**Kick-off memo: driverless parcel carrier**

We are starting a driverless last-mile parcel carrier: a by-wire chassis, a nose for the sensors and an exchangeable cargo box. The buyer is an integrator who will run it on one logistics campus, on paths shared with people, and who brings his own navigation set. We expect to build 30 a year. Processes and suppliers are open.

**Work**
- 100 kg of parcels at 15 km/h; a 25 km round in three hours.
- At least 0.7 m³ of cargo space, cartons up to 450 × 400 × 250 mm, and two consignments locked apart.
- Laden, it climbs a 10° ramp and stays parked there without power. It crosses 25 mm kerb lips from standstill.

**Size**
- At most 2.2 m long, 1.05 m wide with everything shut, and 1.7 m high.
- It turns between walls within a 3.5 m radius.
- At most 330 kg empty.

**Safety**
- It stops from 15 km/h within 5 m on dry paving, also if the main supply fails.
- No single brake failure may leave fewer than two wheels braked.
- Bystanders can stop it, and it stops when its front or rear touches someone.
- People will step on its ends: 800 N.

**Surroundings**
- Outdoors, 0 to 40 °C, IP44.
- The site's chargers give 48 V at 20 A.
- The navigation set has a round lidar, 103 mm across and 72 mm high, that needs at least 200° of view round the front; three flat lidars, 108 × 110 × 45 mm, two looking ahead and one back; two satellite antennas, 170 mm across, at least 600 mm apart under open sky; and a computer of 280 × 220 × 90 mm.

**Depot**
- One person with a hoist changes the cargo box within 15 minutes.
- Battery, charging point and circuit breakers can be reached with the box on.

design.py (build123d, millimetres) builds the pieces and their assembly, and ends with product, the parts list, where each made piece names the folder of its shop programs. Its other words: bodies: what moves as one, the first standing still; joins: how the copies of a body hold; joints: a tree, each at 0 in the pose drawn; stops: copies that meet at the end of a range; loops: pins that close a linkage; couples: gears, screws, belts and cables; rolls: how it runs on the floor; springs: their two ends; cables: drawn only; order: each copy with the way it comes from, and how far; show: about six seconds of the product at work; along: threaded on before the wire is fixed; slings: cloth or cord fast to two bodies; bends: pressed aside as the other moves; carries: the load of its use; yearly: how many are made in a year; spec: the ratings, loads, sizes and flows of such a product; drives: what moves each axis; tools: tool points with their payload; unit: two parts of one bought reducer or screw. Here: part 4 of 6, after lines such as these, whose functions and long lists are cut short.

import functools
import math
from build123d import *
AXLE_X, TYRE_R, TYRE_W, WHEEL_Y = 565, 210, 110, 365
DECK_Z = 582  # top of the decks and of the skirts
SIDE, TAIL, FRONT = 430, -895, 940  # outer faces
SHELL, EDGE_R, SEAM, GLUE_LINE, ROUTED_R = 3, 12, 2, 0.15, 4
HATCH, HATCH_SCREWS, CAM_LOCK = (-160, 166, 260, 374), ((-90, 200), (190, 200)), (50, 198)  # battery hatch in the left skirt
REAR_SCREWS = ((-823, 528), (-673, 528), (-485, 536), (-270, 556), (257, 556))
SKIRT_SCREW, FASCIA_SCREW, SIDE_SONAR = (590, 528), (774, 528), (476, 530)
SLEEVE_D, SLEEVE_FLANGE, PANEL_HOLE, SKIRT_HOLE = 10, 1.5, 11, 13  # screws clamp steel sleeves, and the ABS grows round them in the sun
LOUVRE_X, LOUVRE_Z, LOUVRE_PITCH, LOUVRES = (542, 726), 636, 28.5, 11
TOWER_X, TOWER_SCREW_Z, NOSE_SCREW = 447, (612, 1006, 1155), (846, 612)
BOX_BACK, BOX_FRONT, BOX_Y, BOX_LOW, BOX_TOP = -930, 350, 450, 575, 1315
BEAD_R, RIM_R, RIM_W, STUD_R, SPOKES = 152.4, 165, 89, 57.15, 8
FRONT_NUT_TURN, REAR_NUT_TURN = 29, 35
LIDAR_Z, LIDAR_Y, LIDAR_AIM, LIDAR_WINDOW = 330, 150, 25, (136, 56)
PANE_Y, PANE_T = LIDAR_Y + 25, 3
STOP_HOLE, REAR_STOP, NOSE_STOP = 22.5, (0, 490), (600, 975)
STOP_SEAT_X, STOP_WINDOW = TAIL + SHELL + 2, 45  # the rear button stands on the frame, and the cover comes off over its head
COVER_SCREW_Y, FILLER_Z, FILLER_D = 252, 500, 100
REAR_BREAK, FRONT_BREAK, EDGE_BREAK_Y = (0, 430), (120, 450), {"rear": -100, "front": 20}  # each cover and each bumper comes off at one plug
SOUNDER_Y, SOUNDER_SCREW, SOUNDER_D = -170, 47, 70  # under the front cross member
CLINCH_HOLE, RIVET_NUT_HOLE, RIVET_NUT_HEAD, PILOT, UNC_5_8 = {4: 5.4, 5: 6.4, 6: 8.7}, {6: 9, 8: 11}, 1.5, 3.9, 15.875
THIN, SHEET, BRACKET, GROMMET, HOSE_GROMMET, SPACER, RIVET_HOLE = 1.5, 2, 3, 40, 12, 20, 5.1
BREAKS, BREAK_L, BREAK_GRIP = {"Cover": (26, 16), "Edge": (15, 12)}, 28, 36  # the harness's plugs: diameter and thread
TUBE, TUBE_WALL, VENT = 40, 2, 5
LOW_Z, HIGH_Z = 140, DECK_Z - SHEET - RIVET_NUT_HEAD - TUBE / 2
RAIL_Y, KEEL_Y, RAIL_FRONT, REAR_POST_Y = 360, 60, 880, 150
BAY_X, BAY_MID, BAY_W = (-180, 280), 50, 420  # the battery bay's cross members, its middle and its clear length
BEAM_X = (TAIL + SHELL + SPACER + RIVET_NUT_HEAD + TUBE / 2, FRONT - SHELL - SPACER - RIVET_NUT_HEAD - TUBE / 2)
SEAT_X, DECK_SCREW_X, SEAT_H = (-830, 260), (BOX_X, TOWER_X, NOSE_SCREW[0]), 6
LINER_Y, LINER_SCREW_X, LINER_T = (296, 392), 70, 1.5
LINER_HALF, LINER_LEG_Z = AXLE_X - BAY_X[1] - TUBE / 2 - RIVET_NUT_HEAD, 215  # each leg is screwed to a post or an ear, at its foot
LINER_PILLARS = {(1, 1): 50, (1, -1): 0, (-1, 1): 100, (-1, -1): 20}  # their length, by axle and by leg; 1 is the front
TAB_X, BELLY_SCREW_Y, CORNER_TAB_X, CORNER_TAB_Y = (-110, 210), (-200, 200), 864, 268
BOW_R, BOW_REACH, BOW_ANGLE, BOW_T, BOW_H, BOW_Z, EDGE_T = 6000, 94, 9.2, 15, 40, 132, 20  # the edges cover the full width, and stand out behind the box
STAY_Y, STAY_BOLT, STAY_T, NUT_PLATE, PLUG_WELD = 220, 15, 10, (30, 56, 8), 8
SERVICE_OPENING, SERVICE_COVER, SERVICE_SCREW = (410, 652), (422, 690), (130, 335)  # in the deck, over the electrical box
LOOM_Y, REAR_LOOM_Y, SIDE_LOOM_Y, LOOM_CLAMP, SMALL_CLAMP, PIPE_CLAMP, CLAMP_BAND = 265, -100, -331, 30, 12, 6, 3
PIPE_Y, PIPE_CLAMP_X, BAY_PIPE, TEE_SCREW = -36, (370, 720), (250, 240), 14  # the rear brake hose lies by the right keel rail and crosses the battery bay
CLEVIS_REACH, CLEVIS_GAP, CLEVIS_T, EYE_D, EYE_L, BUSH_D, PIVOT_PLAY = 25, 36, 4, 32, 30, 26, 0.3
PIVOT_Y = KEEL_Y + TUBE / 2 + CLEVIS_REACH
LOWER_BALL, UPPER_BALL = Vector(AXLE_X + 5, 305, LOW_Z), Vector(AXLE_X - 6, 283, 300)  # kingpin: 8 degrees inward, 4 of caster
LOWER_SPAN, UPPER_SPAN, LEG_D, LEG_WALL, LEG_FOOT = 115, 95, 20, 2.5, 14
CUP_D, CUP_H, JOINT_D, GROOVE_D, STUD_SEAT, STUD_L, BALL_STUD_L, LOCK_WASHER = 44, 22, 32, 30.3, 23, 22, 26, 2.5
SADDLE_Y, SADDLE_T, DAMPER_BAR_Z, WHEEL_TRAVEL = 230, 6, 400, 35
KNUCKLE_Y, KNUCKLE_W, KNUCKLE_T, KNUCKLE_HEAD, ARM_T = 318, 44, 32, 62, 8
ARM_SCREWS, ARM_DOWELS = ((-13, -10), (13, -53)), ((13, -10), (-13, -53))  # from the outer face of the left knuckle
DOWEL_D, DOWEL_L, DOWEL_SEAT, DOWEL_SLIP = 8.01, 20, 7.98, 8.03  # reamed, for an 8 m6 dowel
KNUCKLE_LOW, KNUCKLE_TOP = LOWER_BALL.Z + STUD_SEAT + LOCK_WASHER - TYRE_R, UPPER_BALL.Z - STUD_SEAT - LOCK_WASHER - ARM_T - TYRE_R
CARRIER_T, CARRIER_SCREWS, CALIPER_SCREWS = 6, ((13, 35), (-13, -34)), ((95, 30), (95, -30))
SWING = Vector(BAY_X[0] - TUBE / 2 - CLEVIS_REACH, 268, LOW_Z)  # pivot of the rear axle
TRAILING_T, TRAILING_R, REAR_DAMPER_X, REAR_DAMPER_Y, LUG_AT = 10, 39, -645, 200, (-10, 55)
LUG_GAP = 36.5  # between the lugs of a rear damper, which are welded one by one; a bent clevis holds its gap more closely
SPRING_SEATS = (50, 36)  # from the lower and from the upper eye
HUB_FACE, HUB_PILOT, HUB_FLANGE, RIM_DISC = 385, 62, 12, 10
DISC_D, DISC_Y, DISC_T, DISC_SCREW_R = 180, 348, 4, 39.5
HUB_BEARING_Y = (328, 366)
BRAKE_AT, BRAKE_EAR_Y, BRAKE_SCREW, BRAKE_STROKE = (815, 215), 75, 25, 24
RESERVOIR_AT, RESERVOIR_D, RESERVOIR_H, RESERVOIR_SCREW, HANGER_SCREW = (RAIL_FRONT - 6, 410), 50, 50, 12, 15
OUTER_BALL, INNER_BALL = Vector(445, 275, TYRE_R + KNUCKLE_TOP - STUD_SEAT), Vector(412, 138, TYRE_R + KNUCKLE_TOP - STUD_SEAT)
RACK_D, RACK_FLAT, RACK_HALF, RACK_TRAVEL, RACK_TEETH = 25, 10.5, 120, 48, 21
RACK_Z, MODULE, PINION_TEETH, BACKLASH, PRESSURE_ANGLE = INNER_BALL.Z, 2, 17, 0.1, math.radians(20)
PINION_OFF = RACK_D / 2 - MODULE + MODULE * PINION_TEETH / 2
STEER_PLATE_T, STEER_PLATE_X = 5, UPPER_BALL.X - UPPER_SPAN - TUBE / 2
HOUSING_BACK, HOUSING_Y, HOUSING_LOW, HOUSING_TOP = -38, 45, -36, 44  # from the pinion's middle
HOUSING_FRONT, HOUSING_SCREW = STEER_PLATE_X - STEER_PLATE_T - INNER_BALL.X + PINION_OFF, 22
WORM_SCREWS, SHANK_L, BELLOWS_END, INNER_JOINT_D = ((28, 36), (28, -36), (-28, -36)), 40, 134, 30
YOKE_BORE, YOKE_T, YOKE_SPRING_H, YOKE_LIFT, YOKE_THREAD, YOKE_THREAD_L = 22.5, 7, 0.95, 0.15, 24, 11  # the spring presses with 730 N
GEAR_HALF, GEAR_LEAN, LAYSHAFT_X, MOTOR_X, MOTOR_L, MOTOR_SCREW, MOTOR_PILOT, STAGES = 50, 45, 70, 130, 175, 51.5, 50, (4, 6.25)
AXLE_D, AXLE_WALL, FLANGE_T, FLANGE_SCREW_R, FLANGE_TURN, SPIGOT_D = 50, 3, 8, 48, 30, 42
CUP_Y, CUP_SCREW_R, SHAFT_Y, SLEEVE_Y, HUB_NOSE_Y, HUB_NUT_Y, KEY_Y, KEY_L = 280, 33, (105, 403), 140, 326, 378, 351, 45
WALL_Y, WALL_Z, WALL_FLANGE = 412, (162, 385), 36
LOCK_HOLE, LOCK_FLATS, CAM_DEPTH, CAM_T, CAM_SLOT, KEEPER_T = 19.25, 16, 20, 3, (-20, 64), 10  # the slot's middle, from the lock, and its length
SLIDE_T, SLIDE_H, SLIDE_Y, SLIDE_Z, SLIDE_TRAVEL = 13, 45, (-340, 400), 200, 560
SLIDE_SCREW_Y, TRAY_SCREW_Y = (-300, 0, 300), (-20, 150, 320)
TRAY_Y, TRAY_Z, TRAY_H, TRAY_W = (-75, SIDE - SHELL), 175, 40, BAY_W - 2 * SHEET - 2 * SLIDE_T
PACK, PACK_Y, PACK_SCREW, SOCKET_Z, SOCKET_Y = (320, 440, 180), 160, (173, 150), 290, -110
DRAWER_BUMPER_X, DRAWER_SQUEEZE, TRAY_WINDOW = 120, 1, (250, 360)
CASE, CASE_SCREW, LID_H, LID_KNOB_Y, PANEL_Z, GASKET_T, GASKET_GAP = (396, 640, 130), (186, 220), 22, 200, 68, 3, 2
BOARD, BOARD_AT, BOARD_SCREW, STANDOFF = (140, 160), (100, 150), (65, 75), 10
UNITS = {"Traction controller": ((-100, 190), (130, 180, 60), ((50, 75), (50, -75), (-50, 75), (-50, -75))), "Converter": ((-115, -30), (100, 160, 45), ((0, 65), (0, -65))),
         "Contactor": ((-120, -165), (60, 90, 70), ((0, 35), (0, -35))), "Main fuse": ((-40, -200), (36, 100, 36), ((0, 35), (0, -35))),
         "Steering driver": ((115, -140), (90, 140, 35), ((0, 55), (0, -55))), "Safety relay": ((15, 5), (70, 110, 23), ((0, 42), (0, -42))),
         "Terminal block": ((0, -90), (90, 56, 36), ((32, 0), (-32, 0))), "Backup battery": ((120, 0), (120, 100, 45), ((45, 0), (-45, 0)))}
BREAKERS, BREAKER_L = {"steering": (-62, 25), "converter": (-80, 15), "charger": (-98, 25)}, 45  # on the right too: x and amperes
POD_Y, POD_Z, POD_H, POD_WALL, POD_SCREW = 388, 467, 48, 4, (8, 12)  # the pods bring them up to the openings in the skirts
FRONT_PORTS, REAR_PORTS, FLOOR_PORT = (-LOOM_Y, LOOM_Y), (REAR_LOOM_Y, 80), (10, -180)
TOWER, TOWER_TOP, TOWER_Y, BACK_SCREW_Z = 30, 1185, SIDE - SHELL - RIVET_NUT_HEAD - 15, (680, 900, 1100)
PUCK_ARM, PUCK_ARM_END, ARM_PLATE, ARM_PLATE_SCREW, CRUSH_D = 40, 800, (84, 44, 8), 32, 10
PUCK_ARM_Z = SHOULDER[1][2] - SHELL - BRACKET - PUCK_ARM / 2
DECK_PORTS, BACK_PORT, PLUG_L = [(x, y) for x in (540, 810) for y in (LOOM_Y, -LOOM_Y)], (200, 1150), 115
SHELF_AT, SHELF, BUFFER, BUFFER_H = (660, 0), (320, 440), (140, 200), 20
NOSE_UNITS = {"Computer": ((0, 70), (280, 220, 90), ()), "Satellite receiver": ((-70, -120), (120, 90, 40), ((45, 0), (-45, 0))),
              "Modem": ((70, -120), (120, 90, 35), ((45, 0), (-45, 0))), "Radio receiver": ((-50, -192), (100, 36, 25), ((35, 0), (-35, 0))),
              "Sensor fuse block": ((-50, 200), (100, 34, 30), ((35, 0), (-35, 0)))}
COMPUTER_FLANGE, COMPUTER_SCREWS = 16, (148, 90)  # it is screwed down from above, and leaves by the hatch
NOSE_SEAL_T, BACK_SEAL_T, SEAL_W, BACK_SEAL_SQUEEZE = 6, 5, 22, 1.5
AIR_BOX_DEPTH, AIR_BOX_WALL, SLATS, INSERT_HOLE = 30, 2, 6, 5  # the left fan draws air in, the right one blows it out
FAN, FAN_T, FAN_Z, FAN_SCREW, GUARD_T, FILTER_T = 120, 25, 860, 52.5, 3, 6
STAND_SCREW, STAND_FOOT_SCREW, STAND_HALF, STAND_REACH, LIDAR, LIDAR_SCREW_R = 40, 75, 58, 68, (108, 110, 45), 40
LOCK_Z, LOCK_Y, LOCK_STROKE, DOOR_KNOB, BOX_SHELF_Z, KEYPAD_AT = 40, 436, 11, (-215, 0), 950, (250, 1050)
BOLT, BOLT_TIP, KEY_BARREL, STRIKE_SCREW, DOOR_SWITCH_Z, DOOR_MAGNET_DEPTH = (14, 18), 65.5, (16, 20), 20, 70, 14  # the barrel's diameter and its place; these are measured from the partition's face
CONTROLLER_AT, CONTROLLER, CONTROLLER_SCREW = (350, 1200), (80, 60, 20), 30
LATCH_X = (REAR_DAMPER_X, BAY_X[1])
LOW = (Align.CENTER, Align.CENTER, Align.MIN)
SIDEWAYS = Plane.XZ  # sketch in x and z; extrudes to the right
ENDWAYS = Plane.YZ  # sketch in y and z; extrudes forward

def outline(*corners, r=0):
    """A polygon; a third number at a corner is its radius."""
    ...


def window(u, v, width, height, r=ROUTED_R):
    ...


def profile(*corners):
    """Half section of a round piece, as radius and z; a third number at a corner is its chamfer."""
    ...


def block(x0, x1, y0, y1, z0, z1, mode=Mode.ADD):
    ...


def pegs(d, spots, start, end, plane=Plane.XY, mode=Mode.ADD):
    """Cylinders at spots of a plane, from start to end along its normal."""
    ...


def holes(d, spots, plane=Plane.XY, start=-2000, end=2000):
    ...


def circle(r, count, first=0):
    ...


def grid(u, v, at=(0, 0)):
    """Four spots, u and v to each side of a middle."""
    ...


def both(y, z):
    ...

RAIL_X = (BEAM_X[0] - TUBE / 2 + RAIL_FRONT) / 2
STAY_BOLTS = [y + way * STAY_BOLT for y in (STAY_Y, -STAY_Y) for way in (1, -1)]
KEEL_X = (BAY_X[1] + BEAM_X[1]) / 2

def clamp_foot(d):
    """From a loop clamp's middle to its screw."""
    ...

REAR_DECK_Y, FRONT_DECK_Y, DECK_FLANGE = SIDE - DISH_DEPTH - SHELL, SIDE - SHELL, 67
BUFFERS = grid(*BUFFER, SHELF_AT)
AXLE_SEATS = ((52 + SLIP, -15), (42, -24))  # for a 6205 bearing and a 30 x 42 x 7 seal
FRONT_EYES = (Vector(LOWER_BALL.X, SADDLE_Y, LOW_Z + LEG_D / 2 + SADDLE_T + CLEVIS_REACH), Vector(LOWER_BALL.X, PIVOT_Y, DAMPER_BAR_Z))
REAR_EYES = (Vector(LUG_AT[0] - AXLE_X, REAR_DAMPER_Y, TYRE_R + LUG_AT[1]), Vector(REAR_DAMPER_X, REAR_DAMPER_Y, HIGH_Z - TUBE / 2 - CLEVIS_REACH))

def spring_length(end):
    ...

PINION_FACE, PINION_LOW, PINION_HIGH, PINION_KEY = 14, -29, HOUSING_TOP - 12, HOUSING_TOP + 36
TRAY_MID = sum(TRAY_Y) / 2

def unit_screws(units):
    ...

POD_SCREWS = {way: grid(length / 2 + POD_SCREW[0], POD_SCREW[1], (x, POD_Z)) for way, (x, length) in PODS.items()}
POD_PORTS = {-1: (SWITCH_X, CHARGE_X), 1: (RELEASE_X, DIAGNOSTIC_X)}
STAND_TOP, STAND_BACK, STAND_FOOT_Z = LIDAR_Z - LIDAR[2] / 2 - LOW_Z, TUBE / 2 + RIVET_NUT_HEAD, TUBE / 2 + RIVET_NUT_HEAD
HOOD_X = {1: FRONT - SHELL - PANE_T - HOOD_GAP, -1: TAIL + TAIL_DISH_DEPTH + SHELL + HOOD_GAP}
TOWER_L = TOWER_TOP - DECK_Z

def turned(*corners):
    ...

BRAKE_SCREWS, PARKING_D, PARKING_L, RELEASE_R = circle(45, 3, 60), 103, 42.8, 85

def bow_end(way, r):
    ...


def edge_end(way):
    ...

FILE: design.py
def make_door_lock():
    """It stands on the partition at z = 0; the bolt comes out along z, and the key's barrel goes out through the door post toward -y."""
    (x, y), half = [size / 2 + 0.05 for size in BOLT], BOX_Y - SHEET - LOCK_Y
    with BuildPart() as part:
        extrude(window(0, 0, 56, 2 * half, 3), 42)
        pegs(KEY_BARREL[0], [(0, KEY_BARREL[1])], half, half + 5, SIDEWAYS)
        block(-0.8, 0.8, -half - 5, -half - 1, KEY_BARREL[1] - 4, KEY_BARREL[1] + 4, Mode.SUBTRACT)
        block(-x, x, -y, y, 30, 42, Mode.SUBTRACT)
        block(-x - 3, x + 3, -y, y, 24 - LOCK_STROKE, 30, Mode.SUBTRACT)
        holes(4, both(20, 0), end=9)
    return part.part


def make_door_bolt():
    """Its bevel lies at 33 degrees to the door's way; a spring in the lock throws it."""
    x, y = [size / 2 for size in BOLT]
    with BuildPart() as part:
        extrude(ENDWAYS * outline((-y, 24), (y, 24), (y, BOLT_TIP), (y - 1, BOLT_TIP), (-y, BOLT_TIP - LOCK_STROKE)), x, both=True)
        block(-x - 2.9, x + 2.9, -y, y, 24, 30)
    return part.part


def make_door_switch():
    with BuildPart() as part:
        extrude(window(0, 0, 14, 28, 2), 7)
    return part.part


def make_lock_controller():
    with BuildPart() as part:
        extrude(window(0, 0, *CONTROLLER[:2], 5), CONTROLLER[2])
        holes(4, both(CONTROLLER_SCREW, 0), end=9)
    return part.part


def make_door_knob():
    return turned((2.5, 0), (7, 0), (7, 9), (14, 13), (14, 19, 2), (0, 19), (0, 9), (2.5, 9))


def make_keypad():
    with BuildPart() as part:
        extrude(window(0, 0, 150, 100, 10), 12)
        with Locations((0, 0, 11)), GridLocations(30, 26, 4, 3):
            Box(22, 18, 2, align=LOW)
        holes(4, grid(60, 35), end=9)
    return part.part


def make_star_knob():
    with BuildPart() as part:
        revolve(profile((0, -30), (4, -30, 0.6), (4, 0), (9, 0), (9, 12), (20, 15), (20, 25, 3), (0, 25)), Axis.Z)
        holes(12, circle(22, 7))
    return part.part


# Where each copy stands, what it moves with, what it is joined to, and in which order it goes in. Screws without a lock nut are set with threadlocker.
X, Y, Z = Vector(1, 0, 0), Vector(0, 1, 0), Vector(0, 0, 1)
SIDES = {"left": 1, "right": -1}
PLACES, BODIES, JOINS, NAMED = {}, {"frame": []}, [], {}


def at(point, z=Z, x=None):
    return Plane(tuple(point), x_dir=x, z_dir=z).location


def on(way, point):
    """A point of the left side, on the side that way names."""
    x, y, z = point
    return Vector(x, way * y, z)


def put(piece, places, body="frame"):
    """Sets copies of a piece, and gives their names."""
    places, copies = [places] if isinstance(places, Location) else list(places), PLACES.setdefault(piece, [])
    names = [f"{piece}-{len(copies) + k + 1}" for k in range(len(places))]
    copies += places
    BODIES.setdefault(body, []).extend(names)
    return names


def place_of(name):
    piece, _, number = name.rpartition("-")
    return PLACES[piece][int(number) - 1]


def spots(place, points, z=0, way=1):
    """Places at points of a place's own plane, at height z, looking along its axis or against it."""
    return [place * Pos(u, v, z) * Rot(0 if way > 0 else 180, 0, 0) for u, v in points]


def join(kind, these, those):
    """Joins copies in pairs; the shorter list serves its copies in turn, each to an equal share of the longer."""
    count = max(len(these), len(those))
    JOINS.extend([these[k * len(these) // count], those[k * len(those) // count], kind] for k in range(count))


def fit(names, way=1, travel=60):
    """Steps that bring copies in from a direction, or against (1) or along (-1) their own z axes."""
    steps = {}
    for name in names:
        direction = way if isinstance(way, Vector) else Plane(place_of(name)).z_dir * way
        steps.setdefault(tuple(round(v, 4) + 0.0 for v in direction), []).append(name)
    return [{"put": copies, "from": list(direction), "travel": travel} for direction, copies in steps.items()]


def first(names):
    return [{"put": names}]


def by_path(names, *moves):
    return [{"put": names, "path": [list(move) for move in moves]}]


def reach_in(piece, places, travel, *moves, body="frame"):
    """Puts copies that leave along their own axis first, and then by other moves."""
    return [step for name in put(piece, places, body) for step in by_path([name], Plane(place_of(name)).z_dir * travel, *moves)]


def group(name, steps, way, travel):
    return [{"group": name, "steps": steps}, *fit(["@" + name], way, travel)]


def add_on(piece, places, way=1, travel=60, body="frame", kind=None, to=None):
    """Puts copies, joins them and gives the steps that bring them in."""
    names = put(piece, places, body)
    if kind:
        join(kind, names, to)
    return fit(names, way, travel)


def clinch(d, places, sheet, body="frame"):
    return add_on(f"Clinch nut M{d}", places, 1, 8, body, "press", sheet)


def rivet_nuts(d, places, tubes):
    return add_on(f"Rivet nut M{d}", places, 1, 20, "frame", "crimp", tubes)


def gland(d, places, *moves):
    return reach_in(f"Cable gland M{d}", places, 80, *moves) + add_on(f"Gland nut M{d}", [p * Pos(0, 0, -SHEET) * Rot(180, 0, 0) for p in places], 1, 15)


def sealed_ports(ports, *moves):
    steps = []
    for port in ports:
        place = PORTS[port][0].location
        steps += gland(40, [place], *moves) + add_on(f"{port} seal", place, 1, 25, kind="press", to=[f"Cable gland M40-{len(PLACES['Cable gland M40'])}"])
    return steps


def panel_part(piece, d, places, thick, body="frame"):
    return add_on(piece, places, body=body) + add_on(f"Panel nut M{d}", [p * Pos(0, 0, -thick) * Rot(180, 0, 0) for p in places], 1, 50, body)


def panel_screws(length, places, body="frame"):
    return add_on("Panel sleeve", places, 1, 20, body) + add_on(f"Button screw M6x{length}", [p * Pos(0, 0, SLEEVE_FLANGE) for p in places], body=body)


def break_plug(kind, place, base):
    return add_on(f"{kind} socket", place, 1, 20, kind="glue", to=base) + add_on(f"{kind} plug", place * Pos(0, 0, BREAK_L), 1, 20)


def washer_screws(length, places):
    return add_on("Washer M4", places, 1, 10) + add_on(f"Button screw M4x{length}", [p * Pos(0, 0, 0.8) for p in places])


def clevis_at(point, out, pin):
    return at(point, out.cross(pin), out)


def pin_through(point, pin, *moves, body="frame", gap=CLEVIS_GAP):
    reach = pin * (gap / 2 + CLEVIS_T)
    return reach_in("Bolt M10x60", at(point + reach, pin), 62, *moves, body=body) + add_on("Lock nut M10", at(point - reach, -pin), 1, 18, body)


def bush_in(eye, point, pin, body):
    bush = put("Pivot bush", at(point, pin), body)
    join("press", bush, eye)
    return fit(bush + put("Pivot sleeve", at(point, pin)), 1, 40)


def bearing(size, place, inner_body, outer_body, seat=None, shaft=None, way=1):
    """It is pressed into its seat or onto its shaft."""
    inner, outer = put(f"Bearing {size} inner ring", place, inner_body), put(f"Bearing {size} outer ring", place, outer_body)
    join("press", *((outer, seat) if seat else (inner, shaft)))
    return fit(inner + outer, way, 100)


def pivots(way, ball, span):
    return [Vector(ball.X + end * span, way * PIVOT_Y, ball.Z) for end in (1, -1)]


TOWER_XS = [UPPER_BALL.X - UPPER_SPAN, UPPER_BALL.X + UPPER_SPAN]
RAIL_TOP, MID_Z = HIGH_Z + TUBE / 2, (LOW_Z + HIGH_Z) / 2


def liner_leg(end, leg_, way, back=0):
    """The outside of a liner's leg at its screw, or a place so far behind it; it looks at the wheel."""
    return at((end * AXLE_X + leg_ * (LINER_HALF + back), way * RAIL_Y, LINER_LEG_Z), X * -leg_)


def weld_frame():
    """MIG welded in a jig, then powder coated."""
    ways = (1, -1)
    bay = put("Bay cross member", [at((x, 0, LOW_Z), Z, Y) for x in BAY_X])
    sills = put("Bay rail", [at((BAY_MID, w * RAIL_Y, LOW_Z)) for w in ways])
    keels = put("Keel rail", [at((KEEL_X, w * KEEL_Y, LOW_Z)) for w in ways])
    beams = put("Impact beam", [at((x, 0, LOW_Z), Z, Y * w) for x, w in zip(BEAM_X, ways)])
    corners = put("Post", [at((x, w * RAIL_Y, MID_Z), X * inward, Z) for x, inward in zip(BAY_X, ways) for w in ways])
    towers = put("Post", [at((x, w * KEEL_Y, MID_Z), Y * w, Z) for x in TOWER_XS for w in ways])
    tails = put("Post", [at((BEAM_X[0], w * REAR_POST_Y, MID_Z), Y * w, Z) for w in ways])
    bars = put("Damper bar", [at((UPPER_BALL.X, w * KEEL_Y, DAMPER_BAR_Z)) for w in ways])
    tops = put("Top cross member", [at((x, 0, HIGH_Z), Z, Y) for x in (BEAM_X[0], REAR_DAMPER_X, *BAY_X, *TOWER_XS, RAIL_FRONT - TUBE / 2)])
    rails = put("Top rail", [at((RAIL_X, w * RAIL_Y, HIGH_Z)) for w in ways])
    walls = put("Bay wall", [at((BAY_MID - w * BAY_W / 2, 0, 0), Z, X * w) for w in ways])
    socket_bar = put("Socket bar", at((BAY_MID, SOCKET_Y, SOCKET_Z)))
    plate = put("Steering plate", at((STEER_PLATE_X, 0, RACK_Z), -X, Y))
    bracket = put("Brake bracket", at((BRAKE_AT[0], 0, LOW_Z + TUBE / 2)))
    keeper = put("Lock keeper", at((CAM_LOCK[0], 0, LOW_Z + TUBE / 2)))
    for these, those in ((keeper, sills[:1]), (sills, bay[:1]), (sills, bay[1:]), (keels, bay[1:]), (keels, beams[1:]), (corners, bay), (towers, keels * 2), (bars * 2, towers), (towers, tops[4:6]), (tails, tops[:1]),
                         (tails, beams[:1]), (tops, rails[:1]), (tops, rails[1:]), (corners, rails * 2), (corners, walls), (socket_bar, walls), (plate, towers[:2]), (bracket, keels)):
        join("weld", these, those)
    steps = first(bay) + fit(sills + keels, Z) + fit(beams[1:], X) + fit(corners + towers, Z) + fit(bars[:1], Y) + fit(bars[1:], -Y) + fit(rails, Z) + fit(tops, Z) + fit(tails, -Z) + fit(beams[:1], -Z)
    for k, w in enumerate(ways):
        out = Y * w
        steps += add_on("Clevis", [clevis_at(p, out, X) for p in pivots(w, LOWER_BALL, LOWER_SPAN)], out, kind="weld", to=[keels[k]])
        steps += add_on("Clevis", [clevis_at(p, out, X) for p in pivots(w, UPPER_BALL, UPPER_SPAN)], out, kind="weld", to=towers[k::2][::-1])
        steps += add_on("Clevis", clevis_at(on(w, FRONT_EYES[1]), out, X), out, kind="weld", to=[bars[k]])
        steps += add_on("Clevis", clevis_at(on(w, SWING), -X, Y), -X, kind="weld", to=bay[:1])
        steps += add_on("Clevis", clevis_at(on(w, REAR_EYES[1]), -Z, Y), -Z, kind="weld", to=tops[1:2])
    steps += fit(walls[:1], X) + fit(walls[1:], -X) + fit(socket_bar, -Y, 350) + fit(plate, -X) + fit(bracket + keeper, Z)
    steps += add_on("Stop bracket", at((STOP_SEAT_X, *REAR_STOP)), -Z, kind="weld", to=tops[:1])
    for x, end, beam, posts in zip(BEAM_X, (-1, 1), beams, (corners[:2], corners[2:])):
        for w in ways:
            steps += add_on("Nut plate", at((x, w * STAY_Y, LOW_Z - TUBE / 2 + TUBE_WALL)), Y * w, 100, kind="weld", to=[beam])
        seats = [liner_leg(end, end, w, LINER_PILLARS[end, end] + RIVET_NUT_HEAD) for w in ways]
        ears = put("Liner ear", [at((seats[0].position.X + end * BRACKET / 2, 0, 0), X * w, Y * w) for w in ways])
        join("weld", ears, [beam])
        steps += fit(ears, Z) + rivet_nuts(6, seats, ears) + rivet_nuts(6, [liner_leg(end, -end, w, LINER_PILLARS[end, -end] + RIVET_NUT_HEAD) for w in ways], posts)
    steps += rivet_nuts(8, [at((x, w * RAIL_Y, RAIL_TOP)) for w in ways for x in SEAT_X + DECK_SCREW_X], rails)
    steps += rivet_nuts(8, [at((x, 0, RAIL_TOP)) for x in LATCH_X], [tops[1], tops[3]])
    for x, w, beam, aims in zip(BEAM_X, (-1, 1), beams, ((0,), (LIDAR_Y, -LIDAR_Y))):
        ys = [y + end * STAND_SCREW for y in aims for end in ways] + [COVER_SCREW_Y, -COVER_SCREW_Y]
        steps += rivet_nuts(6, [at((x + w * TUBE / 2, y, LOW_Z), X * w) for y in ys], [beam])
        steps += rivet_nuts(6, [at((x, y + end * STAND_FOOT_SCREW, LOW_Z + TUBE / 2)) for y in aims for end in ways], [beam])
    steps += rivet_nuts(6, [at((BEAM_X[0] - TUBE / 2, w * COVER_SCREW_Y, HIGH_Z), -X) for w in ways], tops[:1])
    steps += clinch(5, spots(at((BAY_MID, 0, WALL_Z[1] - SHEET)), grid(*CASE_SCREW), 0, -1), walls)
    steps += clinch(5, spots(at((BAY_MID, SOCKET_Y, SOCKET_Z), Y, X), both(42, 0)), socket_bar)
    return steps + rivet_nuts(8, spots(at((BAY_MID, SOCKET_Y, SOCKET_Z), Y, X), both(DRAWER_BUMPER_X, 0)), socket_bar)


def clamps():
    """The looms hang under the top cross members, clear of the electrical lid; the rear brake hose lies low."""
    def under(places, outward=1):
        return [at((x, y, HIGH_Z - TUBE / 2), -Z, Y * math.copysign(1, y * outward)) for x, y in places]

    steps = []
    for piece, d, feet in (("Loom clamp", LOOM_CLAMP, under([(x, y) for x in TOWER_XS for y in FRONT_PORTS] + [(REAR_DAMPER_X, -LOOM_Y), (REAR_DAMPER_X, REAR_LOOM_Y)])),
                           ("Small loom clamp", SMALL_CLAMP, under([(x, SIDE_LOOM_Y) for x in BAY_X], -1)), ("Pipe clamp", PIPE_CLAMP, [at((x, PIPE_Y, LOW_Z + TUBE / 2), Z, -Y) for x in PIPE_CLAMP_X])):
        steps += add_on(piece, feet, 1, 20) + add_on("Tapping screw", [foot * Pos(clamp_foot(d), 0, SHEET) for foot in feet], 1, 40)
    steps += add_on("Hose grommet", [at((BAY_MID + w * BAY_W / 2, -BAY_PIPE[0], BAY_PIPE[1]), X * w) for w in (-1, 1)], 1, 10, kind="snap", to=["Bay wall-1", "Bay wall-2"])
    tee = at((BAY_MID - BAY_W / 2, 0, BAY_PIPE[1]), -X, -Y)
    return steps + reach_in("Brake tee", tee, 60, Z * -250) + reach_in("Tapping screw", tee * Pos(0, TEE_SCREW, 5), 60, Z * -250)


def wheel_place(end, way, y):
    turn = math.radians(FRONT_NUT_TURN if end > 0 else REAR_NUT_TURN)
    return at((end * AXLE_X, way * y, TYRE_R), Y * way, (math.cos(turn), 0, math.sin(turn)))


def hub_steps(hub, place, body):
    """Studs and brake disc."""
    disc = DISC_Y - HUB_FACE
    return (first(hub) + add_on("Wheel stud", spots(place, circle(STUD_R, 4)), -1, 60, body, "press", hub) + add_on("Brake disc", place * Pos(0, 0, disc), -1, 60, body)
            + add_on("Button screw M6x12", spots(place, circle(DISC_SCREW_R, 4, 45), disc, -1), body=body))


def caliper_steps(end, way, body):
    place = at((end * AXLE_X, way * (KNUCKLE_Y + CARRIER_T), TYRE_R), Y * way, X * end)
    return add_on("Caliper", place, X * end, 80, body) + add_on("Socket screw M8x20", spots(place, CALIPER_SCREWS, -CARRIER_T, -1), 1, 25, body)


def axle_nut(place, body):
    return add_on("Flange nut M16", place, body=body)


def damper_steps(end, side, low, high, pin):
    name, place = f"{side} {end} damper", at(low, high - low, pin)
    tube_, rod = put(f"{end.title()} damper tube", place, name), put(f"{end.title()} damper rod", place, name + " rod")
    spring, head = put(f"{end.title()} spring", place * Pos(0, 0, SPRING_SEATS[0]), name), place * Pos(0, 0, SPRING_SEATS[0] + spring_length(end))
    NAMED[name] = dict(tube=tube_[0], rod=rod[0], spring=spring[0], low=low, high=high, pin=pin)
    return first(tube_ + rod) + fit(spring, 1, 200) + add_on("Damper head", head, body=name + " rod")


def wishbone(side, level, ball, span):
    """TIG welded, bored and coated; bushes and ball joint are pressed in last. Its bolts are tightened at ride height."""
    way, body, up = SIDES[side], f"{side} {level} wishbone", Z if level == "lower" else -Z
    centre, eyes_at = on(way, ball), pivots(way, ball, span)
    feet = [p + Y * way * LEG_FOOT for p in eyes_at]
    cup, eyes = put("Joint cup", at(centre), body), put("Pivot eye", [at(p, X) for p in eyes_at], body)
    legs = put(f"{level.title()} leg", [at(foot, Z * way * end, centre - foot) for foot, end in zip(feet, (1, -1))], body)
    join("weld", legs, cup)
    join("weld", legs, eyes)
    steps = first(cup) + [step for name, foot in zip(legs, feet) for step in fit([name], (foot - centre).normalized())] + fit(eyes, Y * -way)
    if level == "lower":
        saddle = put("Damper saddle", at((ball.X, way * SADDLE_Y, ball.Z + LEG_D / 2), Z, X * way), body)
        join("weld", saddle, legs)
        steps += fit(saddle, Z) + add_on("Clevis", clevis_at(on(way, FRONT_EYES[0]), Z, X), Z, 60, body, "weld", saddle)
    for eye, point, end in zip(eyes, eyes_at, (1, -1)):
        steps += bush_in([eye], point, X * end, body)
    socket, stud = put("Ball joint socket", at(centre, up), body), put("Ball joint stud", at(centre, up), f"{side} knuckle")
    join("press", socket, cup)
    steps += fit(socket + stud, -up, 70) + add_on("Circlip", at(centre + up * CUP_H / 2, up, X * way * up.Z), 1, 40, body, "snap", socket)
    steps = [{"group": body, "steps": steps}] + by_path(["@" + body], *([] if level == "lower" else [Z * 60]), Y * way * 350)
    return steps + pin_through(eyes_at[0], X) + (pin_through(eyes_at[1], -X) if level == "lower" else pin_through(eyes_at[1], X, Y * -way * PIVOT_Y, Z * -350))


def front_corner(side):
    """From the bottom up. Two dowels and two screws hold the steering arm, and a wedge-lock washer each ball joint's stud."""
    way, body, wheel = SIDES[side], f"{side} knuckle", f"{side} front wheel"
    out, origin, (low, high) = Y * way, Vector(AXLE_X, way * KNUCKLE_Y, TYRE_R), [on(way, p) for p in FRONT_EYES]
    axle, hub_place = at(origin, out, X), wheel_place(1, way, HUB_FACE)
    upright_ = put(f"{side.title()} knuckle", at(origin), body)
    steps = first(upright_) + add_on("Dowel", [at(origin + Vector(x, way * y, KNUCKLE_TOP + ARM_T - DOWEL_L)) for x, y in ARM_DOWELS], 1, 30, body, "press", upright_)
    steps += add_on("Front caliper carrier", at(origin + out * (CARRIER_T if way > 0 else 0), -Y, X), out, 30, body)
    steps += add_on("Button screw M6x16", [at(origin + Vector(x, way * CARRIER_T, z), out) for x, z in CARRIER_SCREWS], body=body)
    steps += add_on("Stub axle", axle, 1, 80, body, "press", upright_) + axle_nut(axle * Pos(0, 0, -KNUCKLE_T) * Rot(180, 0, 0), body)
    hub, (inner, outer) = put("Front hub", hub_place, wheel), [axle * Pos(0, 0, y - KNUCKLE_Y) for y in HUB_BEARING_Y]
    inside = bearing(6205, inner, body, wheel, hub, way=-1) + add_on("Bearing spacer", inner * Pos(0, 0, 15), 1, 70, body) + bearing(6205, outer, body, wheel, hub)
    steps += group(f"{side} front hub", hub_steps(hub, hub_place, wheel) + inside, out, 100) + axle_nut(outer * Pos(0, 0, 15), body) + caliper_steps(1, way, body)
    order = wishbone(side, "lower", LOWER_BALL, LOWER_SPAN) + group(f"{side} front damper", damper_steps("front", side, low, high, X), (out + Z).normalized(), 120)
    order += pin_through(low, X, body=f"{side} lower wishbone") + pin_through(high, X) + add_on("Wedge-lock washer", at(on(way, LOWER_BALL) + Z * STUD_SEAT), 1, 30, body)
    order += [{"group": body, "steps": steps}] + by_path(["@" + body], Z * 30, out * 350)
    top = origin + Z * (KNUCKLE_TOP + ARM_T)
    order += add_on("Steering arm", at(top - Z * (ARM_T if way > 0 else 0), Z * way, X), Z, 30, body) + add_on("Button screw M8x20", [at(top + Vector(x, way * y)) for x, y in ARM_SCREWS], 1, 30, body)
    order += add_on("Lock nut M12", at(on(way, OUTER_BALL) + Z * (STUD_SEAT + ARM_T)), 1, 20, body) + add_on("Wedge-lock washer", at(on(way, UPPER_BALL) - Z * (STUD_SEAT + LOCK_WASHER)), 1, 20, body)
    return order + wishbone(side, "upper", UPPER_BALL, UPPER_SPAN)


PINION_AT = Vector(INNER_BALL.X - PINION_OFF, 0, RACK_Z)


def steering_gear():
    """The pinion gets its upper bearing and its key on the press, with its lower end on the anvil, and then slips into the housing."""
    place, rack_at = at(PINION_AT), Vector(INNER_BALL.X, 0, RACK_Z)
    housing, rack, pinion = put("Steering housing", place), put("Rack", at(rack_at), "rack"), put("Pinion", place, "pinion")
    ends = [at(rack_at + Y * w * HOUSING_Y, Y * w, -X) for w in (1, -1)]
    bushes = put("Rack bush", ends)
    join("press", bushes, housing)
    steps = first(housing) + fit(bushes) + bearing(6002, place * Pos(0, 0, PINION_LOW), "pinion", "frame", housing)
    shaft = first(pinion) + bearing(6004, place * Pos(0, 0, PINION_HIGH), "pinion", "frame", shaft=pinion)
    shaft += add_on("Key 5x25", place * Pos(4, 0, PINION_KEY) * Rot(0, 90, 0), 1, 20, "pinion", "press", pinion)
    steps += fit(rack, Y, 220) + group("pinion shaft", shaft, Z, 100)
    top, yoke = place * Pos(0, 0, HOUSING_TOP), at(rack_at + X * RACK_FLAT, X)
    steps += fit(put("Steering motor", top) + put("Steering motor output", top, "pinion"), Z, 80) + add_on("Socket screw M6x20", spots(top, WORM_SCREWS, 8), 1, 25)
    steps += add_on("Rack yoke", yoke, 1, 30) + add_on("Yoke spring", yoke * Pos(0, 0, YOKE_T), 1, 30) + add_on("Bellows", ends, 1, 120, kind="press", to=bushes)
    for side, way in SIDES.items():
        inner = on(way, INNER_BALL)
        steps += fit(put("Inner tie rod socket", at(inner, Y * way), "rack") + put("Inner tie rod stud", at(inner, on(way, OUTER_BALL) - inner), f"{side} tie rod"), Y * way, 40)
    steps = group("steering gear", steps, Z, 400) + add_on("Yoke plug", yoke * Pos(0, 0, YOKE_T + YOKE_SPRING_H), 1, 25)
    steps += add_on("Socket screw M8x20", spots(at((STEER_PLATE_X, 0, RACK_Z), X, Y), grid(HOUSING_SCREW, HOUSING_SCREW)), 1, 25)
    for side, way in SIDES.items():
        body, inner, outer = f"{side} tie rod", on(way, INNER_BALL), on(way, OUTER_BALL)
        along = (outer - inner).normalized()
        rod = first(put("Tie rod", at((inner + outer) / 2, along), body)) + add_on("Left-hand nut", at(inner + along * SHANK_L, along), -along, 30, body)
        rod += add_on("Thin nut M12", at(outer - along * SHANK_L, -along), along, 30, body)
        rod += fit(put("Outer tie rod socket", at(outer, Z, -along), body) + put("Outer tie rod stud", at(outer), f"{side} knuckle"), along, 30)
        steps += group(body, rod, along, 40)
    return steps


GEAR_LINE = Vector(math.cos(math.radians(GEAR_LEAN)), 0, math.sin(math.radians(GEAR_LEAN)))
REAR_AXLE, DOWEL_LINE = Vector(-AXLE_X, 0, TYRE_R), GEAR_LINE.rotate(Axis.Y, FLANGE_TURN)


def axle_half(side):
    """Tube, flange, bearing end, lugs, trailing arm and brace are one weldment. The gearbox's spigot centres it, two dowels take the roll torque, and the flange is bedded in sealant."""
    way, body, wheel = SIDES[side], "rear axle", f"{side} rear wheel"
    out, pivot = Y * way, on(way, SWING)
    flange_at, end_at = at(REAR_AXLE + out * GEAR_HALF, out, DOWEL_LINE), at(REAR_AXLE + out * KNUCKLE_Y, out, -X)
    pipe, end = put("Axle tube", flange_at * Pos(0, 0, FLANGE_T), body), put("Axle end", end_at, body)
    lugs = put("Damper lug", [at(REAR_AXLE + Y * (way * REAR_DAMPER_Y + y), -Y, X) for y in (-LUG_GAP / 2, LUG_GAP / 2 + CLEVIS_T)], body)
    toward = (REAR_AXLE + out * SWING.Y - pivot).normalized()
    arm, eye = put("Trailing arm", at(pivot, Y, toward), body), put("Pivot eye", at(pivot, Y), body)
    brace = put("Axle brace", at(pivot - out * TRAILING_T / 2, out.cross(toward), toward), body)
    join("weld", lugs + end + arm + brace, pipe)
    join("weld", eye + brace, arm)
    steps = first(pipe) + fit(lugs, out, 140) + fit(arm, out) + fit(brace, -toward) + add_on("Axle flange", flange_at, -1, 30, body, "weld", pipe) + fit(end, 1, 30) + fit(eye, -toward) + bush_in(eye, pivot, out, body)
    dowels = add_on("Dowel", spots(flange_at, circle(FLANGE_SCREW_R, 2), FLANGE_T - DOWEL_L), 1, 30, body, "press", ["Transaxle case-1"])
    steps, middle = dowels + group(f"{side} axle half", steps, out, 120), wheel_place(-1, way, 0)
    for screw in spots(flange_at, circle(FLANGE_SCREW_R, 4, 45), FLANGE_T):
        steps += reach_in("Socket screw M8x20", screw, 25, (-Z if screw.position.X > AXLE_D / 2 - AXLE_X else -X) * 240, body=body)
    shaft, (_, seat), (_, seal) = put("Half shaft", middle, wheel), *AXLE_SEATS
    steps += fit(shaft, out, 250) + add_on("Shaft seal", end_at * Pos(0, 0, seal + 7) * Rot(180, 0, 0), -1, 120, body, "press", end)
    steps += bearing(6205, end_at * Pos(0, 0, seat), wheel, body, shaft=shaft) + add_on("Rear caliper carrier", end_at, 1, 100, body)
    steps += add_on("Hub spacer", end_at, 1, 100, wheel) + add_on("Key 8x45", middle * Pos(8.5, 0, KEY_Y) * Rot(0, 90, 0), 1, 20, wheel, "press", shaft)
    steps += add_on("Socket screw M6x16", spots(end_at, circle(CUP_SCREW_R, 4, 45), CARRIER_T), body=body)
    hub_place = wheel_place(-1, way, HUB_FACE)
    steps += group(f"{side} rear hub", hub_steps(put("Rear hub", hub_place, wheel), hub_place, wheel), out, 100)
    return steps + axle_nut(middle * Pos(0, 0, HUB_NUT_Y), wheel) + caliper_steps(-1, way, body)


def rear_axle():
    body, case = "rear axle", at(REAR_AXLE, Y, GEAR_LINE)
    motor = case * Pos(MOTOR_X, 0, GEAR_HALF)
    gearbox = (put("Transaxle case", case, body) + put("Differential", wheel_place(-1, 1, 0), "left rear wheel") + put("Right output", wheel_place(-1, -1, 0), "right rear wheel")
               + put("Layshaft", case * Pos(LAYSHAFT_X, 0, 0), "layshaft") + put("Input pinion", case * Pos(MOTOR_X, 0, 0), "rotor"))
    tail = motor * Pos(0, 0, MOTOR_L)
    steps = first(gearbox) + fit(put("Motor stator", motor, body) + put("Motor rotor", motor, "rotor"), Y) + add_on("Socket screw M8x25", spots(motor, grid(MOTOR_SCREW, MOTOR_SCREW), 12), 1, 30, body)
    steps += fit(put("Parking brake", tail, body) + put("Parking brake rotor", tail, "rotor"), Y) + add_on("Socket screw M5x55", spots(tail, BRAKE_SCREWS, PARKING_L), 1, 70, body)
    steps = group(body, steps + axle_half("left") + axle_half("right"), -Z, 400)
    for side, way in SIDES.items():
        low, high = [on(way, p) for p in REAR_EYES]
        steps += pin_through(on(way, SWING), Y * way) + group(f"{side} rear damper", damper_steps("rear", side, low, high, Y), -X, 120) + pin_through(low, Y * -way, X * -120, Z * -300, body=body, gap=LUG_GAP) + pin_through(high, Y * -way)
    return steps


def brake_actuator():
    steps = add_on("Brake tie bar", [at((BRAKE_AT[0] + way * BRAKE_SCREW, 0, BRAKE_AT[1]), Y) for way in (1, -1)], Z)
    for way, case, rod in ((-1, "Brake actuator", "Brake actuator rod"), (1, "Master cylinder", "Master piston")):
        place = at((BRAKE_AT[0], way * BRAKE_EAR_Y, BRAKE_AT[1]), Y * way, -X)
        steps += fit(put(case, place) + put(rod, place, "brake rod"), Y * way, 110) + add_on("Socket screw M6x20", spots(place, both(BRAKE_SCREW, 0), 8), 1, 25)
    place = at((RESERVOIR_AT[0], 0, RESERVOIR_AT[1]))
    tank = first(put("Reservoir hanger", place)) + add_on("Brake reservoir", place, X)
    tank += add_on("Button screw M5x10", spots(place * ENDWAYS.location, both(RESERVOIR_SCREW, RESERVOIR_H / 2), -SHEET, -1))
    feet = [at((RAIL_FRONT - TUBE / 2, way * HANGER_SCREW, HIGH_Z - TUBE / 2 - SHEET), -Z) for way in (1, -1)]
    return steps + group("reservoir", tank, X, 100) + add_on("Tapping screw", feet, 1, 20)


def sounder():
    place = at((RAIL_FRONT - TUBE / 2, SOUNDER_Y, HIGH_Z - TUBE / 2), -Z, Y)
    return add_on("Sounder", place) + add_on("Tapping screw", spots(place, both(SOUNDER_SCREW, 0), 3))


def battery_drawer():
    body, steps = "battery drawer", add_on("Drawer bumper", spots(at((BAY_MID, SOCKET_Y, SOCKET_Z), Y, X), both(DRAWER_BUMPER_X, 0)))
    for way in (1, -1):
        place = at((BAY_MID - way * (BAY_W / 2 - SHEET), 0, SLIDE_Z), Z * way, X * way)
        steps += fit(put("Slide channel", place) + put("Slide runner", place, body), Y, 800)
        steps += reach_in("Button screw M5x6", [at((BAY_MID - way * BAY_W / 2, y, SLIDE_Z), X * -way) for y in SLIDE_SCREW_Y], 55, Z * 450)
    tray, pack = put("Battery tray", at((BAY_MID, TRAY_MID, TRAY_Z)), body), at((BAY_MID, PACK_Y, TRAY_Z + SHEET))
    nuts = clinch(6, spots(pack, grid(*PACK_SCREW), -SHEET, -1), tray, body) + clinch(6, [at((x, TRAY_Y[1] - SHEET, z), -Y) for x, z in HATCH_SCREWS], tray, body)
    steps += group("battery tray", first(tray) + nuts, Y, 520)
    steps += reach_in("Button screw M5x8", [at((BAY_MID - way * (TRAY_W / 2 - SHEET), y, SLIDE_Z), X * way) for way in (1, -1) for y in TRAY_SCREW_Y], 60, Z * 450, body=body)
    steps += by_path(put("Battery", pack, body), Y * 25, Z * TRAY_H, Y * SLIDE_TRAVEL) + reach_in("Socket screw M6x12", spots(pack, grid(*PACK_SCREW), 4), 70, Y * SLIDE_TRAVEL, body=body)
    socket = at((BAY_MID, SOCKET_Y - SHEET, SOCKET_Z), Y, X)
    steps += add_on("Battery socket", socket, -1) + add_on("Button screw M5x10", spots(socket, both(42, 0), -4, -1))
    lock = at((CAM_LOCK[0], SIDE, CAM_LOCK[1]), Y, -Z)
    steps += add_on("Cam lock nut", spots(lock, [(0, 0)], -SHELL - SHEET, -1), Z, 200, body) + add_on("Cam lock cam", lock, Z, 250, "battery lock")
    steps += add_on("Battery hatch", Location(), Y, body=body) + panel_screws(12, [at((x, SIDE, z), Y) for x, z in HATCH_SCREWS], body)
    steps += fit(put("Cam lock", lock, body) + put("Cam lock plug", lock, "battery lock"), Y)
    return steps + reach_in("Button screw M4x8", spots(lock, [(0, 0)], -CAM_DEPTH - CAM_T, -1), 12, Z * 450, body="battery lock")


def mounted(units, place, thick):
    steps = []
    for name, (spot, _, _) in units.items():
        steps += add_on(name, place * Pos(*spot, thick), 1, 130)
    return steps + add_on("Button screw M5x10", spots(place, unit_screws(units), 0, -1))


def lane_shift(k):
    """Nine cables lie side by side along a way, whichever axis it follows."""
    return Vector(k // 3 - 1, k % 3 - 1, (k // 3 + k) % 3 - 1) * 8


def port(point, out, lanes):
    return Plane(point, x_dir=Y, z_dir=out), [(lane_shift(k), d) for k, d in lanes.items()]


CASE_AT = Vector(BAY_MID, 0, WALL_Z[1])
# Each gland's place, and the diameter of the cable in each of its lanes
PORTS = {"Front left": port(CASE_AT + Vector(CASE[0] / 2, FRONT_PORTS[1], PANEL_Z), X, {1: 4, 2: 3, 3: 5, 4: 7, 5: 3, 7: 5, 8: 6}),
         "Front right": port(CASE_AT + Vector(CASE[0] / 2, FRONT_PORTS[0], PANEL_Z), X, {0: 4, 1: 4, 2: 3, 3: 6, 4: 7, 5: 5, 7: 5}),
         "Rear loom": port(CASE_AT + Vector(-CASE[0] / 2, REAR_PORTS[0], PANEL_Z), -X, {3: 7, 4: 3, 5: 5}),
         "Motor loom": port(CASE_AT + Vector(-CASE[0] / 2, REAR_PORTS[1], PANEL_Z), -X, {1: 5, 3: 7, 4: 7, 6: 7, 7: 4}),
         "Left deck": port((*DECK_PORTS[0], DECK_Z), Z, {3: 5, 4: 7, 7: 5}), "Right deck": port((*DECK_PORTS[1], DECK_Z), Z, {4: 6, 5: 5, 6: 4, 8: 4}),
         "Battery loom": (Plane(CASE_AT + Vector(FLOOR_PORT), x_dir=Y, z_dir=-Z), [(Vector(spot), d) for spot, d in zip(grid(7, 7), (9, 5, 9, 4))])}


def service_pod_steps(side, case):
    """It is bedded in sealant on the case's wall."""
    way = SIDES[side]
    pod, (rear, front) = put(f"{side.title()} pod", Location()), [at((x, way * POD_Y, POD_Z), Y * way, X) for x in POD_PORTS[way]]
    join("glue", pod, case)
    steps = first(pod) + panel_part("Diagnostic socket" if way > 0 else "Charging socket", 24, [front], POD_WALL)
    if way > 0:
        steps += add_on("Brake release", rear) + reach_in("Panel nut M24", rear * Pos(0, 0, -POD_WALL) * Rot(180, 0, 0), 22, X * -100)
    else:
        steps += panel_part("Service switch", 24, [rear], POD_WALL)
        for x, amperes in BREAKERS.values():
            place = at((x, -POD_Y, POD_Z), -Y, X)
            steps += add_on(f"Breaker {amperes} A", place * Pos(0, 0, -POD_WALL), -1, 80) + add_on("Breaker cap", place, 1, 30)
    return group(f"{side} pod", steps, Y * way, 100) + add_on("Button screw M5x10", [at((x, way * (CASE[1] / 2 + POD_WALL), z), Y * way) for x, z in POD_SCREWS[way]], 1, 100)

def electrical_box():
    place, (length, width, height) = at(CASE_AT), CASE
    case, posts = put("Electrical case", place), grid(*BOARD_SCREW, BOARD_AT)
    steps = first(case) + add_on("Standoff M3x12", spots(place, posts), -1, 20, kind="press", to=case) + sealed_ports(["Battery loom"])
    steps += clinch(5, [at((x, way * (width / 2 - SHEET), z), Y * -way) for way in (1, -1) for x, z in POD_SCREWS[way]], case)
    for (a, b), along in (((-1, -1), X), ((1, -1), Y), ((1, 1), -X), ((-1, 1), -Y)):
        steps += add_on("Case corner", at(CASE_AT + Vector(a * (length / 2 + SHEET), b * (width / 2 + SHEET)), Z, along), Vector(a, b).normalized(), 30, kind="glue", to=case)
    steps += mounted(UNITS, place, SHEET) + add_on("Chassis board", place * Pos(*BOARD_AT, SHEET + STANDOFF), 1, 130) + add_on("Button screw M3x6", spots(place, posts, SHEET + STANDOFF + 1.6))
    steps = group("electrical box", steps, Z, 280) + sealed_ports(["Front left", "Front right", "Rear loom", "Motor loom"], Z * 300) + add_on("Lid pillar", spots(place, grid(*CASE_SCREW), SHEET), 1, 140)
    steps += service_pod_steps("left", case) + service_pod_steps("right", case)
    top, knobs = at(CASE_AT + Z * (height + GASKET_GAP + SHEET), -Z, X), [(0, LID_KNOB_Y), (0, -LID_KNOB_Y)]
    lid = put("Electrical lid", top)
    cover = first(lid) + add_on("Lid gasket", top * Pos(0, 0, SHEET), kind="glue", to=lid) + add_on("Lid knob", spots(top, knobs, 0, -1)) + add_on("Button screw M5x10", spots(top, knobs, SHEET))
    return steps + group("electrical lid", cover, Z, 120) + add_on("Button screw M5x10", spots(top, grid(*CASE_SCREW), 0, -1), 1, 15)


ENDS = (("rear", BEAM_X[0], -1), ("front", BEAM_X[1], 1))


def edge_break(name, x, way):
    return at((x - way * TUBE / 2, EDGE_BREAK_Y[name], LOW_Z), X * -way, Y)


def bumpers():
    steps, under = [], LOW_Z - TUBE / 2
    for name, x, way in ENDS:
        crown = at((x + way * BOW_REACH, 0, BOW_Z), Z, X * way)
        bow = put("Bumper bow", crown)
        stays = [at((x, w * way * STAY_Y, under - (STAY_T if w > 0 else 0)), Z * w, X * way) for w in (1, -1)]
        bumper = first(bow) + add_on("Bumper stay", stays, X * -way, kind="weld", to=bow) + add_on("Safety edge", crown, X * way, kind="glue", to=bow)
        bumper += add_on("Button screw M8x16", [crown * edge_end(w).location for w in (1, -1)])
        bumper += add_on("Bow plug", [crown * bow_end(w, BOW_R).location for w in (1, -1)], 1, 20, kind="press", to=bow)
        steps += group(f"{name} bumper", bumper, -Z, 60) + add_on("Bolt M8x25", [at((x, y, under - STAY_T), -Z) for y in STAY_BOLTS])
        steps += break_plug("Edge", edge_break(name, x, way), [f"Impact beam-{1 + (way > 0)}"])
    return steps


def lidars():
    steps = []
    for name, x, way in ENDS:
        for k, aim in enumerate((1, -1) if way > 0 else (0,)):
            place = at((x + way * STAND_BACK, aim * LIDAR_Y, LOW_Z), Z, X * way)
            seat, foot_at = place * Pos(-STAND_REACH, 0, STAND_TOP) * Rot(0, 0, aim * LIDAR_AIM), place * Pos(0, 0, STAND_FOOT_Z)
            stand, foot, lidar = put("Lidar stand", place), put("Stand foot", foot_at), put("Solid-state lidar", seat)
            cheeks = put("Stand cheek", [place * Pos(0, y, 0) * SIDEWAYS.location for y in (STAND_HALF - BRACKET, BRACKET + SHEET - STAND_HALF)])
            join("weld", foot + cheeks, stand)
            join("weld", cheeks, foot)
            unit = first(stand) + fit(cheeks, X * -way, 130) + fit(foot, X * -way) + fit(lidar) + add_on("Button screw M5x10", spots(seat, circle(LIDAR_SCREW_R, 4, 45), -BRACKET, -1))
            steps += group(f"{name} lidar {k + 1}", unit, X * way, 160) + add_on("Button screw M6x20", spots(place * ENDWAYS.location, both(STAND_SCREW, 0), BRACKET))
            steps += add_on("Button screw M6x20", spots(foot_at, [(-STAND_BACK, w * STAND_FOOT_SCREW) for w in (1, -1)], BRACKET))
            mouth = at((HOOD_X[way], aim * PANE_Y, LIDAR_Z), Z * (aim or 1), X * way)
            hood = put(f"{name.title()} lidar hood", mouth)
            join("glue", hood, lidar)
            steps += fit(hood, X * way) + add_on("Hood gasket", mouth * ENDWAYS.location, 1, 20, kind="glue", to=hood)
    return steps


def underside():
    belly = at((BAY_MID, 0, LOW_Z - TUBE / 2 - THIN))
    steps = add_on("Belly plate", belly, -1) + add_on("Tapping screw", spots(belly, grid((BAY_W + TUBE) / 2, BELLY_SCREW_Y[1]), 0, -1))
    for way in (1, -1):
        for (end, leg_), length in LINER_PILLARS.items():
            if length:
                steps += add_on(f"Liner pillar {length}", liner_leg(end, leg_, way, length), 1, 20)
        for end in (1, -1):
            place = at((end * AXLE_X, way * RAIL_Y, HIGH_Z - TUBE / 2), Z, X * way)
            steps += add_on("Arch liner", place, Y * way, 150) + add_on("Tapping screw", spots(place, both(LINER_SCREW_X, 0), -LINER_T, -1), 1, 15)
            steps += add_on("Button screw M6x16", [liner_leg(end, leg_, way, -LINER_T) for leg_ in (1, -1)], 1, 25)
    return steps


def decks():
    place, ways = at((0, 0, DECK_Z)), (1, -1)
    rear, front = put("Rear deck", place), put("Front deck", place)
    nuts = clinch(6, [at((x, w * (REAR_DECK_Y - SHEET), z), Y * -w) for w in ways for x, z in REAR_SCREWS], rear)
    service = place * Pos(BAY_MID, 0, 0)
    nuts += clinch(5, spots(service, grid(*SERVICE_SCREW), -SHEET, -1), rear)
    steps = group("rear deck", first(rear) + nuts, Z, 100) + add_on("Box seat", spots(place, [(x, w * RAIL_Y) for x in SEAT_X for w in ways]))
    steps += add_on("Socket screw M8x35", spots(place, [(x, w * RAIL_Y) for x in SEAT_X for w in ways], 12)) + add_on("Latch pad", spots(place, [(x, 0) for x in LATCH_X]), kind="glue", to=rear)
    steps += add_on("Button screw M8x20", spots(place, [(DECK_SCREW_X[0], w * RAIL_Y) for w in ways]))
    steps += add_on("Service cover", service) + add_on("Button screw M5x8", spots(service, grid(*SERVICE_SCREW), THIN))
    nuts = clinch(6, [at((x, w * (FRONT_DECK_Y - SHEET), z), Y * -w) for w in ways for x, z in (SKIRT_SCREW, FASCIA_SCREW)], front)
    nuts += clinch(6, spots(place, BUFFERS, -SHEET, -1), front) + sealed_ports(["Left deck", "Right deck"])
    nuts += gland(25, spots(place, DECK_PORTS[2:])) + add_on("Lidar lead seal", spots(place, DECK_PORTS[2:]), 1, 25, kind="press", to=["Cable gland M25-1", "Cable gland M25-2"])
    steps += group("front deck", first(front) + nuts, Z, 100)
    for side, w in SIDES.items():
        foot = at((NOSE_SCREW[0], w * RAIL_Y, DECK_Z), Z, X * w)
        angle = put("Nose angle", foot)
        steps += group(f"{side} nose angle", first(angle) + clinch(6, at(on(w, (NOSE_SCREW[0], SIDE - SHELL - SHEET, NOSE_SCREW[1])), Y * -w), angle), Z, 60) + add_on("Socket screw M8x25", foot * Pos(0, 0, SHEET))
    return steps


def nose_inside():
    ways = (1, -1)
    posts = put("Tower post", [at((TOWER_X, w * TOWER_Y, DECK_Z + TOWER_L / 2), Y * w, Z) for w in ways])
    bars = put("Tower bar", [at((TOWER_X, 0, z), Z, Y) for z in (DECK_Z + TOWER / 2, PUCK_ARM_Z)])
    join("weld", bars * 2, posts)
    tower = first(bars) + fit(posts, 1) + rivet_nuts(6, [at((TOWER_X, w * (TOWER_Y + TOWER / 2), z), Y * w) for w in ways for z in TOWER_SCREW_Z], posts)
    steps = group("tower", tower, Z, 60) + add_on("Socket screw M8x25", [at((TOWER_X, w * RAIL_Y, DECK_Z + TUBE_WALL)) for w in ways])
    back = at((TOWER_X - TOWER / 2 - SHEET, 0, 0), X, Y)
    panel = put("Back panel", back)
    steps += add_on("Crush sleeve", spots(back, both(ARM_PLATE_SCREW, PUCK_ARM_Z), SHEET), -1, 40)
    steps += fit(panel, -X) + add_on("Tapping screw", spots(back, [spot for z in BACK_SCREW_Z for spot in both(TOWER_Y, z)], 0, -1))
    steps += add_on("Grommet", spots(back, [BACK_PORT], SHEET), 1, 10, kind="snap", to=panel) + add_on("Back seal", back * Pos(0, 0, -BACK_SEAL_T), -1, 20, kind="glue", to=panel)
    shelf_at, screws = at((*SHELF_AT, DECK_Z + BUFFER_H)), grid(*COMPUTER_SCREWS, NOSE_UNITS["Computer"][0])
    shelf = put("Computer shelf", shelf_at)
    units = first(shelf) + clinch(5, spots(shelf_at, screws, 0, -1), shelf) + mounted(NOSE_UNITS, shelf_at, BRACKET) + add_on("Button screw M5x10", spots(shelf_at, screws, 2 * BRACKET))
    steps += add_on("Rubber buffer", spots(shelf_at, grid(*BUFFER), -BUFFER_H)) + group("computer shelf", units, Z, 100)
    return steps + add_on("Button screw M6x10", spots(shelf_at, grid(*BUFFER), BRACKET))


HATCH_RISE = GASKET_GAP + SHELL
FAN_Y = {1: SIDE - SHELL + HATCH_RISE - AIR_BOX_DEPTH, -1: SIDE - SHELL - AIR_BOX_DEPTH}  # the back of each air box


def air_box(side, wall):
    """With fan and filter. The fan's struts are on its outlet: inside on the left, outside on the right."""
    way = SIDES[side]
    box = put("Air box", at((LOUVRE_X[1], way * HATCH_RISE * (way > 0), 0), Z, X * way))
    join("glue", box, wall)
    back, screws = at((LOUVRE_X[1], way * FAN_Y[way], FAN_Z), Y * -way, X), grid(FAN_SCREW, FAN_SCREW)
    face = back * Pos(0, 0, FAN_T)
    steps = first(box) + add_on("Insert M4x6", spots(back, screws), 1, 10, kind="press", to=box) + add_on("Fan", face * Rot(180, 0, 0) if way > 0 else back, Y * -way)
    guard = put("Fan guard", face)
    steps += fit(guard) + add_on("Button screw M4x35", spots(face, screws, GUARD_T)) + add_on("Fan filter", face * Pos(0, 0, GUARD_T)) + add_on("Filter cover", face, kind="snap", to=guard)
    return group(f"{side} air box", steps, Y * -way, 60)


def flipped(way, plane, x=None):
    """A left-hand facet's place on the side that way names."""
    return at(on(way, plane.origin), on(way, plane.z_dir), x and on(way, x))
